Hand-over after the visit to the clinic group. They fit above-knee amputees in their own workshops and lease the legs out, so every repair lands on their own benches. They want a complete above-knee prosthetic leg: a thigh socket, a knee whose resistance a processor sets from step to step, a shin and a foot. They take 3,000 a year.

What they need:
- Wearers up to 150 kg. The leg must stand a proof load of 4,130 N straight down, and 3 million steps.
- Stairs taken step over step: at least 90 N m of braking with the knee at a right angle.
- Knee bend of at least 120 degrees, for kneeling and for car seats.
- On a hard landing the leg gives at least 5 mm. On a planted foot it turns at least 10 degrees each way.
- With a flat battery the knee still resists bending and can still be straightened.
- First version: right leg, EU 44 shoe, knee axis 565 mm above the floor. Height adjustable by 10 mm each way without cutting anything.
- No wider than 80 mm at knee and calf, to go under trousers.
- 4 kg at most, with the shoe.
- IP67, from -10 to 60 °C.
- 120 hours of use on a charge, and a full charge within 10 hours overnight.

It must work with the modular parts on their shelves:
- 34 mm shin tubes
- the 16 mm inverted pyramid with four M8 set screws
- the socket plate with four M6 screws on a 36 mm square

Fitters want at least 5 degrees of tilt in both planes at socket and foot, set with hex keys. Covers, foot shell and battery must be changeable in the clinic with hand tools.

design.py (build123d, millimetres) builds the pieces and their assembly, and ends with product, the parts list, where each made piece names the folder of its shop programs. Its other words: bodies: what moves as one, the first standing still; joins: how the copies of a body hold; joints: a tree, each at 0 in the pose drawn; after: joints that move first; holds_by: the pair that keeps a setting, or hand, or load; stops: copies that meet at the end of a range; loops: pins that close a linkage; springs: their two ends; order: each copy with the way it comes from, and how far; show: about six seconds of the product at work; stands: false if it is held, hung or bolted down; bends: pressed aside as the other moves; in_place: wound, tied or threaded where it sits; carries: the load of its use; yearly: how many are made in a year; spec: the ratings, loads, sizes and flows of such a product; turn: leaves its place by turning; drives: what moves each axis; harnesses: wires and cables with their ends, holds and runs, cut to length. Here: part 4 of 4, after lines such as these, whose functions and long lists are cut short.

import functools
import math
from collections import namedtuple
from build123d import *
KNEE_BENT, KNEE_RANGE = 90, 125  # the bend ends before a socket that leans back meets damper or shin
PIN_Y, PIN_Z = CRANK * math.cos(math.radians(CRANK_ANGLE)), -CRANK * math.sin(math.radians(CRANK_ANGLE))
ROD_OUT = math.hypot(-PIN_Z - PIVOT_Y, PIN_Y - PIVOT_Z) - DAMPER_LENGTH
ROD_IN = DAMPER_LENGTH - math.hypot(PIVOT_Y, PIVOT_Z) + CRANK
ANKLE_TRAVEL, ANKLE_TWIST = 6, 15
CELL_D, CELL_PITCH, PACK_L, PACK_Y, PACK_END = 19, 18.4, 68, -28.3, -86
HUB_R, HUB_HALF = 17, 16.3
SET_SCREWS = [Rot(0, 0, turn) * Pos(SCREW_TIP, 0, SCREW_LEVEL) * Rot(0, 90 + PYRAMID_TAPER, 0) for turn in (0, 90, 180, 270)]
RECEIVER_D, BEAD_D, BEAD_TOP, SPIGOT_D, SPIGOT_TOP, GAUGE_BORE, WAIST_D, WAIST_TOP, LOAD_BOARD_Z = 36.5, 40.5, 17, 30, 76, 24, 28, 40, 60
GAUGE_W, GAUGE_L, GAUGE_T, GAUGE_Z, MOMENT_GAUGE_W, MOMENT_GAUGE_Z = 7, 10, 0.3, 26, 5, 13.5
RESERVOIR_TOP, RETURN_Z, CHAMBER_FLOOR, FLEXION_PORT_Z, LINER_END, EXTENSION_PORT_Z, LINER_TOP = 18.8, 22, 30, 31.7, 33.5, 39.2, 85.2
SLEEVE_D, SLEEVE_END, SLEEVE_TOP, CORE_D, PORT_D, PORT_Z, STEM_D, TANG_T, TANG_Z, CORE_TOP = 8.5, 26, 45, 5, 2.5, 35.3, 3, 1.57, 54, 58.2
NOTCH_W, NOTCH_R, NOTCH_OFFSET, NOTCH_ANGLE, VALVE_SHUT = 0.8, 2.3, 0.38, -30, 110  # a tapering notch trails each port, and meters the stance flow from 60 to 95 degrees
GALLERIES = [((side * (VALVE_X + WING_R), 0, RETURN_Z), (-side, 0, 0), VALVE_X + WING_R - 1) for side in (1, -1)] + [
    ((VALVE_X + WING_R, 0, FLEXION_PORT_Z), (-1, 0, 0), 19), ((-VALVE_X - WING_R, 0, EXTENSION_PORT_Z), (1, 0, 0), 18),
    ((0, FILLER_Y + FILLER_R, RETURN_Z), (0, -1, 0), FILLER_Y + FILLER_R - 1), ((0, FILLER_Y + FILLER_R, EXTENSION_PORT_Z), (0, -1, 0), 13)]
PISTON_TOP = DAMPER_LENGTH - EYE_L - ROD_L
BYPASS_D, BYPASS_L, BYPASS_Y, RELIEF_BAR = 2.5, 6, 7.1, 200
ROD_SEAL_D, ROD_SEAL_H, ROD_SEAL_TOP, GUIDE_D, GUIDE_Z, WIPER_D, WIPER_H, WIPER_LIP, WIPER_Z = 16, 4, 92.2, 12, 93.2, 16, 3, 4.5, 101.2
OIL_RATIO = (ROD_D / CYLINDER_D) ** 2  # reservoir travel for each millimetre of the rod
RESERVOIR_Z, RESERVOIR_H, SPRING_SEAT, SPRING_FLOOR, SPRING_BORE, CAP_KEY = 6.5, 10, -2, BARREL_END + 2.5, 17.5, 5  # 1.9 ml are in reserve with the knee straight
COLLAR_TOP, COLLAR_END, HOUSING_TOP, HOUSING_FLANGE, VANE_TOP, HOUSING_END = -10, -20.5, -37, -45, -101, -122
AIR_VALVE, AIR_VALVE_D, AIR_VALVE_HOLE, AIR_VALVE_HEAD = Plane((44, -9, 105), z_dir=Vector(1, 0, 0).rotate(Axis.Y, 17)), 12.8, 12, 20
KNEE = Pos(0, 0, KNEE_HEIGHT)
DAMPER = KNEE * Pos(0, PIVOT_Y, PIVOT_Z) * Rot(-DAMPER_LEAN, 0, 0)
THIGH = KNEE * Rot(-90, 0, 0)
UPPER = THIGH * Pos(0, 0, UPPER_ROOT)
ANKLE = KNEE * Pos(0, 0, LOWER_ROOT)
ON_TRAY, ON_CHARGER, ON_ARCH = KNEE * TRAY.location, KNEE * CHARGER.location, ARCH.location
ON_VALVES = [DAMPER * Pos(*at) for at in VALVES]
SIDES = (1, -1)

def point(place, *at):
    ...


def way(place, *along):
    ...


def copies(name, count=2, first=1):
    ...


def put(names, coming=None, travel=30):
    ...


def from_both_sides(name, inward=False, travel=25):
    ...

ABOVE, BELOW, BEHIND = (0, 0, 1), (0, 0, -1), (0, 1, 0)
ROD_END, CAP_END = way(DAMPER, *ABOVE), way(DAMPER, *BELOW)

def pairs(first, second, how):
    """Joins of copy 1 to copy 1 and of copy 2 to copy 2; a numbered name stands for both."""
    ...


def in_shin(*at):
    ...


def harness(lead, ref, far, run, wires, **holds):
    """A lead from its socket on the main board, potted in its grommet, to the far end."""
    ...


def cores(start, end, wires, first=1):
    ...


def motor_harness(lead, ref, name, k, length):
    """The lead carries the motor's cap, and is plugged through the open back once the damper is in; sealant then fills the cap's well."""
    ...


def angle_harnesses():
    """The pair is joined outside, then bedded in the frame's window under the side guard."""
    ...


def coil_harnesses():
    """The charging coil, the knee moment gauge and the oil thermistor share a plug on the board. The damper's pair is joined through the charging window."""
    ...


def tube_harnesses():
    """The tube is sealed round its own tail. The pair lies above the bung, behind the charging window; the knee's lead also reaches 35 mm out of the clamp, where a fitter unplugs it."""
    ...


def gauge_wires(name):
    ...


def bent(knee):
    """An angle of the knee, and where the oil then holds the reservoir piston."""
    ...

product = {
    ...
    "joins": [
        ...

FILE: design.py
        ["Knee cap-1", "Shin frame-1", "glue"], ["Inner side guard-1", "Shin frame-1", "glue"], ["Outer side guard-1", "Shin frame-1", "glue"],  # covers and pivot caps sit in a sealant that peels
        *pairs("Knee insert", "Shin frame-1", "press"), *pairs("Needle bearing cup", "Knee insert", "press"), *pairs("Knee pivot cap", "Shin frame-1", "glue"), ["Angle encoder board-1", "Knee pivot cap-2", "glue"],
        *pairs("Flexion stop", "Shin frame-1", "glue"), *pairs("Trunnion bush", "Lower insert", "press"), *pairs("Lower pivot cap", "Lower insert", "glue"),
        ["Tray lid-1", "Electronics tray-1", "glue"], ["Vent membrane-1", "Tray lid-1", "glue"], ["Vent membrane-2", "Reservoir cap-1", "glue"], *[[copy, "Electronics tray-1", "glue"] for copy in copies("Lead grommet", 6)],  # a sealed unit, changed whole
        ["Battery cradle-1", "Shin frame-1", "glue"], ["Battery pack-1", "Battery cradle-1", "glue"], ["Charging coil-1", "Charging cover-1", "glue"],  # the pack lies on pull-off tape; it and the tray come out after the damper
        ["Head cover-1", "Knee head-1", "glue"], ["Magnet cup-1", "Knee shaft-1", "glue"], ["Encoder magnet-1", "Magnet cup-1", "glue"],
        ["Rod pin-1", "Knee head-1", "press"],
        ["Anchor cup-1", "Socket-1", "glue"], ["Expulsion valve-1", "Socket-1", "press"], ["Socket liner-1", "Socket-1", "press"],  # the liner is rolled on the limb and held by suction
        *[[copy, "Cylinder block-1", "press"] for copy in (*copies("Gallery plug", 6), *copies("Check valve"), "Relief valve-1", "Cylinder liner-1", *copies("Valve sleeve"))],
        *[[copy, "Gland-1", "press"] for copy in ("Backing washer-1", "Rod guide bush-1", "Rod wiper-1")], ["Extension stop ring-1", "Backing washer-1", "glue"],
        ["Knee moment gauge-1", "Cylinder block-1", "glue"], ["Oil thermistor-1", "Cylinder block-1", "glue"], ["Bypass valve-1", "Piston-1", "press"], ["Eye bush-1", "Rod eye-1", "press"], *pairs("Valve gearmotor", "Motor housing", "glue"), *pairs("Motor cap", "Motor housing", "press"),
        # Thread lock on the made threads
        *pairs("Lower insert", "Shin frame-1", "glue"), ["Piston-1", "Piston rod-1", "glue"], ["Rod eye-1", "Piston rod-1", "glue"],
        *[[copy, "Cylinder block-1", "glue"] for copy in ("Gland-1", "Reservoir cap-1", *copies("Motor housing"), *copies("Lower pivot pin"))],
    ],
    # Each pyramid tilts nearly 8 degrees and the tube turns in its clamp; these are locked at the fitting and are no joints here
    "joints": [
        {"name": "ankle", "type": "turn-slide", "on": "foot", "moves": "shin", "at": point(ANKLE, 0, 0, HOUSING_FLANGE), "axis": BELOW, "range": {"slide": [0, ANKLE_TRAVEL], "turn": [-ANKLE_TWIST, ANKLE_TWIST]}},  # the pads centre the twist, and the housing's lands end it
        {"name": "knee", "type": "hinge", "on": "shin", "moves": "thigh", "at": point(KNEE, 0, 0, 0), "axis": [-1, 0, 0], "range": [-KNEE_BENT, KNEE_RANGE - KNEE_BENT], "holds_by": "load"},  # the wearer moves it and the oil brakes it; nothing locks it
        {"name": "lower pivot", "type": "hinge", "on": "shin", "moves": "cylinder", "at": point(DAMPER, 0, 0, 0), "axis": [1, 0, 0], "range": [-5, 9]},
        {"name": "damper", "type": "slide", "on": "cylinder", "moves": "rod", "at": point(DAMPER, 0, 0, GUIDE_Z), "axis": ROD_END, "range": [-ROD_IN - 0.05, ROD_OUT + 0.05]},
        {"name": "reservoir", "type": "slide", "on": "cylinder", "moves": "reservoir piston", "at": point(DAMPER, 0, 0, RESERVOIR_Z - 5), "axis": ROD_END, "range": [-ROD_IN * OIL_RATIO, ROD_OUT * OIL_RATIO], "holds_by": "load"},
        *[{"name": f"{name} valve", "type": "hinge", "on": "cylinder", "moves": f"{name} core", "at": point(place, 0, 0, PORT_Z), "axis": ROD_END, "range": [0, VALVE_SHUT]} for name, place in zip(("flexion", "extension"), ON_VALVES)],
    ],
    "loops": [{"between": ["rod", "thigh"], "at": point(KNEE, 0, PIN_Y, PIN_Z), "axis": [1, 0, 0]}],
    "stops": [
        {"joint": "knee", "at": -KNEE_BENT, "between": ["Piston-1", "Gland-1"]},
        {"joint": "knee", "at": KNEE_RANGE - KNEE_BENT, "between": ["Knee head-1", "Shin frame-1"]},
        {"joint": "ankle.slide", "at": 0, "between": ["Torsion vane-1", "Ankle housing-1"]},
        {"joint": "ankle.slide", "at": ANKLE_TRAVEL, "between": ["Ankle collar-1", "Ankle housing-1"]},
        *[{"joint": "ankle.turn", "at": side * ANKLE_TWIST, "between": ["Torsion vane-1", "Ankle housing-1"]} for side in SIDES],
        *[{"joint": f"{name} valve", "at": VALVE_SHUT, "between": [f"Valve core-{k}", f"Valve sleeve-{k}"]} for k, name in ((1, "flexion"), (2, "extension"))],
    ],
    "bends": [["Ankle spring ring-1", "Ankle collar-1"], *[[pad, other] for pad in copies("Torsion pad") for other in ("Torsion vane-1", "Ankle shaft-1")],
              ["Extension stop ring-1", "Piston-1"], *[[pad, "Knee head-1"] for pad in copies("Flexion stop")]],
    "springs": [{"copy": "Reservoir spring-1", "from": ["cylinder", point(DAMPER, 0, 0, SPRING_FLOOR)], "to": ["reservoir piston", point(DAMPER, 0, 0, RESERVOIR_Z + SPRING_SEAT)]}],
    # No motor moves the knee: the hip swings it, and the two valves set how hard the oil brakes it
    "drives": [{"joint": f"{name} valve", "by": [f"Valve gearmotor-{k}", f"Gearmotor shaft-{k}"], "rated": 0.03, "peak": 0.06, "speed": 900} for k, name in ((1, "flexion"), (2, "extension"))],

    # VBAT: the battery, 3.6 V, 1.8 A with both motors stalled, on doubled contacts through a 2.5 A fuse; it feeds one DRV8837 for each valve motor (flexion and extension lead, with the encoders)
    # If the battery drops out, a 220 mF reserve on VBAT turns the flexion valve to its stance setting; the valves find their zero shut
    # +3V3: a 250 mA regulator on VBAT; it feeds the processor, inertial sensor, watchdog, beeper, vibrator, knee angle sensor (angle lead), knee moment gauge and oil thermistor (coil lead) and load board (tube lead)
    # With the block at 70 C the knee beeps and vibrates; at 80 C it parks both valves at the safety resistance until it has cooled
    # CHARGE: the inductive receiver, 5 V 1 A (coil lead), into the MCP73833 charger, which the pack's thermistor and an 8 h timer stop; 1 A fills the pack in a night
    "harnesses": [
        motor_harness("flexion", "J2", "FLEX", 1, 29),
        motor_harness("extension", "J3", "EXT", 2, 34),
        harness("battery", "J1", {"on": "Battery pack-1", "by": "JST SH 5", "at": in_shin(0, PACK_Y + 6, PACK_END), "out": BELOW, "row": [1, 0, 0], "after": "@battery"}, [17],
                [*2 * [("CELL", "AWG28 PTFE red", 0.9)], ("NTC", "AWG32 PTFE white", 0.001), *2 * [("GND", "AWG28 PTFE black", 0.9)]]),
        *angle_harnesses(),
        *coil_harnesses(),
        *tube_harnesses(),
        *[{"name": f"{name.capitalize()} gauge lead", "after": "Load board-1",
           "ends": {"board": {"board": "Load board-1", "ref": f"J{k + 1}", "out": BELOW},
                    "far": {"on": f"Strain gauge-{k}", "by": "lead", "at": point(ANKLE, 0, side * (GAUGE_BORE / 2 - 0.6), GAUGE_Z + GAUGE_L), "out": [0, -0.17 * side, 0.98], "row": [1, 0, 0], "pitch": 1}},
           "runs": [["board", 70, *[point(ANKLE * Rot(0, 0, turn), 0, 8 * side, z) for turn, z in ((270, 52), (180, 48), (90, 44))], "far"]],  # long enough to be soldered with the board outside; it goes in with one turn
           "wires": cores("board", "far", gauge_wires(name.upper()))} for k, name, side in ((1, "rear", 1), (2, "front", -1))],
    ],
    "order": [
        *[step for k in (1, 2) for step in (
            {"group": f"motor {k}", "steps": [put([f"Valve gearmotor-{k}", f"Gearmotor shaft-{k}"]), put(f"Valve coupler-{k}", CAP_END), put(f"Coupler set screw, thread lock-{k}", (1, 0, 0))]},
            {"group": f"motor housing {k}", "steps": [put(f"Motor housing-{k}"), put(f"Stem seal-{k}", CAP_END)]})],
        {"group": "gland", "steps": [put("Gland-1"), put("Rod guide bush-1", ROD_END), put("Rod wiper-1", ROD_END), put("Rod seal-1", CAP_END), put("Backing washer-1", CAP_END), put("Extension stop ring-1", CAP_END), put("Gland seal-1", CAP_END)]},
        {"group": "piston", "steps": [put("Piston-1"), put("Bypass valve-1", ROD_END), put("Piston seal-1", CAP_END), put("Piston rod-1", ROD_END)]},
        {"group": "liner", "steps": [put("Cylinder liner-1"), put("@piston", CAP_END, 95)]},
        {"group": "reservoir", "steps": [put("Reservoir piston-1"), put("Reservoir seal-1", ROD_END)]},
        {"group": "eye", "steps": [put("Rod eye-1"), put("Eye bush-1", (1, 0, 0))]},
        {"group": "damper", "steps": [
            put("Cylinder block-1"), put(["Check valve-1", "Relief valve-1"], CAP_END, 50), put("Check valve-2", ROD_END, 80), put(copies("Valve sleeve"), ROD_END, 80),
            *[put(copy, [-v for v in inward], 15) for copy, (_, inward, _) in zip(copies("Gallery plug", 6), GALLERIES)],
            put("@liner", ROD_END, 70), put("@gland", ROD_END, 60), put("@reservoir", CAP_END, 35), put("Reservoir spring-1", CAP_END), put("Reservoir cap-1", CAP_END),
            put(copies("Valve core"), ROD_END, 80), put(copies("Sealing ring"), ROD_END, 80), *[put(f"@{unit} {k}", ROD_END, 80) for unit in ("motor housing", "motor") for k in (1, 2)],
            put("Fill plug-1", ROD_END, 40), put("Vent membrane-2", CAP_END), put("@eye", ROD_END), put("Knee moment gauge-1", (1, 0, 0)), put("Oil thermistor-1", CAP_END),  # about 22 ml of oil go in under vacuum before the fill plug; the oil is no piece
            put("Knee head-1", ABOVE, 40), put("Rod pin-1", (1, 0, 0), 50), put("Upper pyramid-1", BEHIND), put(copies("Pyramid screw, thread lock", 4), (0, -1, 0), 45), *from_both_sides("Thrust washer"), *from_both_sides("Bearing seal")]},
        {"group": "controller", "steps": [put("Electronics tray-1"), *[put(names, way(ON_TRAY, *ABOVE)) for names in ("Main board-1", copies("Board screw"), copies("Lead grommet", 6), "Tray lid-1", "Vent membrane-1")]]},
        {"group": "battery", "steps": [put("Battery cradle-1"), put("Battery pack-1", BEHIND)]},
        *[{"group": f"lower bearing {k}", "steps": [put(f"Lower insert-{k}"), put(f"Trunnion bush-{k}", (-side, 0, 0))]} for k, side in zip((1, 2), SIDES)],
        {"group": "shaft", "steps": [put("Knee shaft-1"), put("Magnet cup-1", (-1, 0, 0)), put("Encoder magnet-1", (-1, 0, 0))]},
        {"group": "angle sensor", "steps": [put("Knee pivot cap-2"), put("Angle encoder board-1", (1, 0, 0))]},
        {"group": "charging receiver", "steps": [put("Charging cover-1"), put("Charging coil-1", way(ON_CHARGER, *BELOW))]},
        {"group": "sensor tube", "steps": [put("Tube receiver-1"), put(copies("Strain gauge"), ABOVE, 60), put("Load board-1", ABOVE), put("Tube seal ring-1", ABOVE, 70), put("Tube-1", ABOVE, 70), put("Tube bung-1", ABOVE)]},
        {"group": "ankle shaft", "steps": [put("Ankle shaft-1"), put("Ankle collar-1", BELOW, 100), put("Collar pin-1", BELOW)]},
        {"group": "ankle", "steps": [put("Ankle housing-1"), put("Ankle bush-1", ABOVE), put("Ankle bush-2", BELOW, 45), put(copies("Torsion pad"), BELOW), put("Ankle spring ring-1", ABOVE), put("@ankle shaft", ABOVE, 100),
                                     put("Torsion vane-1", BELOW), put("Vane bolt, thread lock-1", BELOW, 40), put("Ankle end plug-1", BELOW)]},
        {"group": "foot", "steps": [put("Heel spring-1"), put("Heel wedge-1", way(ON_ARCH, *ABOVE)), put("Forefoot spring-1", way(ON_ARCH, *ABOVE)), put(copies("Heel bolt"), way(ON_ARCH, *BELOW)), put(copies("Heel nut"), way(ON_ARCH, *ABOVE)),
                                    put("Foot sole-1", BELOW), put("Foot shell-1", ABOVE, 170), put("Sock-1", ABOVE, 100), put("@ankle", ABOVE, 90), put(copies("Spring screw, thread lock", 4), BEHIND)]},
        {"group": "socket", "steps": [put("Socket-1"), put("Anchor cup-1", BEHIND, 310), put("Socket adapter-1", (0, -1, 0)), put(copies("Socket screw, thread lock", 4), (0, -1, 0), 50),
                                      put("Expulsion valve-1", way(THIGH * AIR_VALVE.location, *ABOVE)), put("Distal cup-1", BEHIND, 300), put("Socket liner-1", BEHIND, 300)]},
        put("Shin frame-1"), *from_both_sides("Knee insert", True, 14),
        *[put([f"Needle bearing cup-{k}", f"Needle bearing needles-{k}"], (side, 0, 0)) for k, side in zip((1, 2), SIDES)],
        {"put": ["@controller"], "path": [[0, 18, 0], [0, 0, 76], [0, 90, 0]]}, *[put(copy, way(ON_TRAY, *ABOVE), 80) for copy in copies("Tray screw, nylon patch")],
        {"put": ["@battery"], "path": [[0, 32, 0], [0, 0, 2], [0, 70, 0]]}, *from_both_sides("Flexion stop", True, 14),
        {"put": ["@damper"], "turn": {"at": point(DAMPER, 0, 0, 0), "axis": [1, 0, 0], "angle": -6}, "path": [[0, 6, 60], [0, 14, 140]]},
        put("@shaft", (-1, 0, 0), 70), put("Shaft set screw, thread lock-1", ABOVE),
        *from_both_sides("Lower pivot pin"), *[put(f"@lower bearing {k}", (side, 0, 0)) for k, side in zip((1, 2), SIDES)], *from_both_sides("Lower pivot cap"),
        {"put": copies("Motor cap"), "path": [way(DAMPER, 0, 0, 5), [0, 60, 0]]},
        put("Head cover-1", (0, -0.5, 0.866), 50), put("Knee cap-1", ABOVE, 80), put("Knee pivot cap-1", (1, 0, 0)), put("@angle sensor", (-1, 0, 0)),
        put("Inner side guard-1", (1, 0, 0)), put("Outer side guard-1", (-1, 0, 0)),
        put("@sensor tube", BELOW, 65), put(copies("Clamp screw, thread lock"), (-1, 0, 0)),
        *[put(names, way(ON_CHARGER, *ABOVE)) for names in ("Cover gasket-1", "@charging receiver", copies("Cover screw, nylon patch"))],
        put("@foot", BELOW), *[put(copy, way(ANKLE * place, *ABOVE)) for copy, place in zip(copies("Ankle set screw, thread lock", 4), SET_SCREWS)],
        put("@socket", BEHIND), *[put(copy, way(UPPER * place, *ABOVE), 20) for copy, place in zip(copies("Socket set screw, thread lock", 4), SET_SCREWS)],
        put("Shoe sole-1", BELOW, 55), {"put": ["Shoe upper-1"], "in_place": "tied"},
    ],
    "show": [
        {"move": {**bent(-90), "flexion valve": 80, "extension valve": 20}, "seconds": 1.3},
        {"move": {**bent(-75), "ankle.slide": ANKLE_TRAVEL, "ankle.turn": ANKLE_TWIST, "flexion valve": VALVE_SHUT}, "seconds": 0.6},
        {"move": {**bent(-88), "ankle.slide": 0, "ankle.turn": -ANKLE_TWIST, "flexion valve": 10}, "seconds": 0.6},
        {"move": {**bent(-25), "ankle.turn": 0, "extension valve": 0}, "seconds": 0.6},
        {"move": {**bent(-86), "flexion valve": 80, "extension valve": 70}, "seconds": 0.6},
        {"move": {**bent(KNEE_RANGE - KNEE_BENT), "ankle.slide": 3, "flexion valve": 70}, "seconds": 1.6},
        {"move": {**bent(0), "ankle.slide": 0, "flexion valve": 0, "extension valve": 0}, "seconds": 0.8},
    ],
    "stands": False,  # it is worn
    "carries": [{"on": ["Knee head-1"], "newtons": 1500}],  # a wearer of 150 kg
    "spec": {
        "grams": 4050,
        "ip": 67, "volts": 3.6, "watts": 0.2, "run_hours": 120, "celsius": [-10, 60],
        "loads": [{"on": "Knee head-1", "newtons": 4130, "way": BELOW, "at": in_shin(0, 0, HUB_R)}, {"in": "Cylinder liner-1", "bar": RELIEF_BAR}],
        "flows": [{"of": "oil", "bar": RELIEF_BAR, "in": point(DAMPER, 8, 0, z), "out": point(DAMPER, 0, 0, RESERVOIR_TOP - 3), "open": {valve: 0}, "shut": {valve: VALVE_SHUT}, "bore": PORT_D}
                  for valve, z in (("flexion valve", LINER_END), ("extension valve", PISTON_TOP + 15))],
    },
}
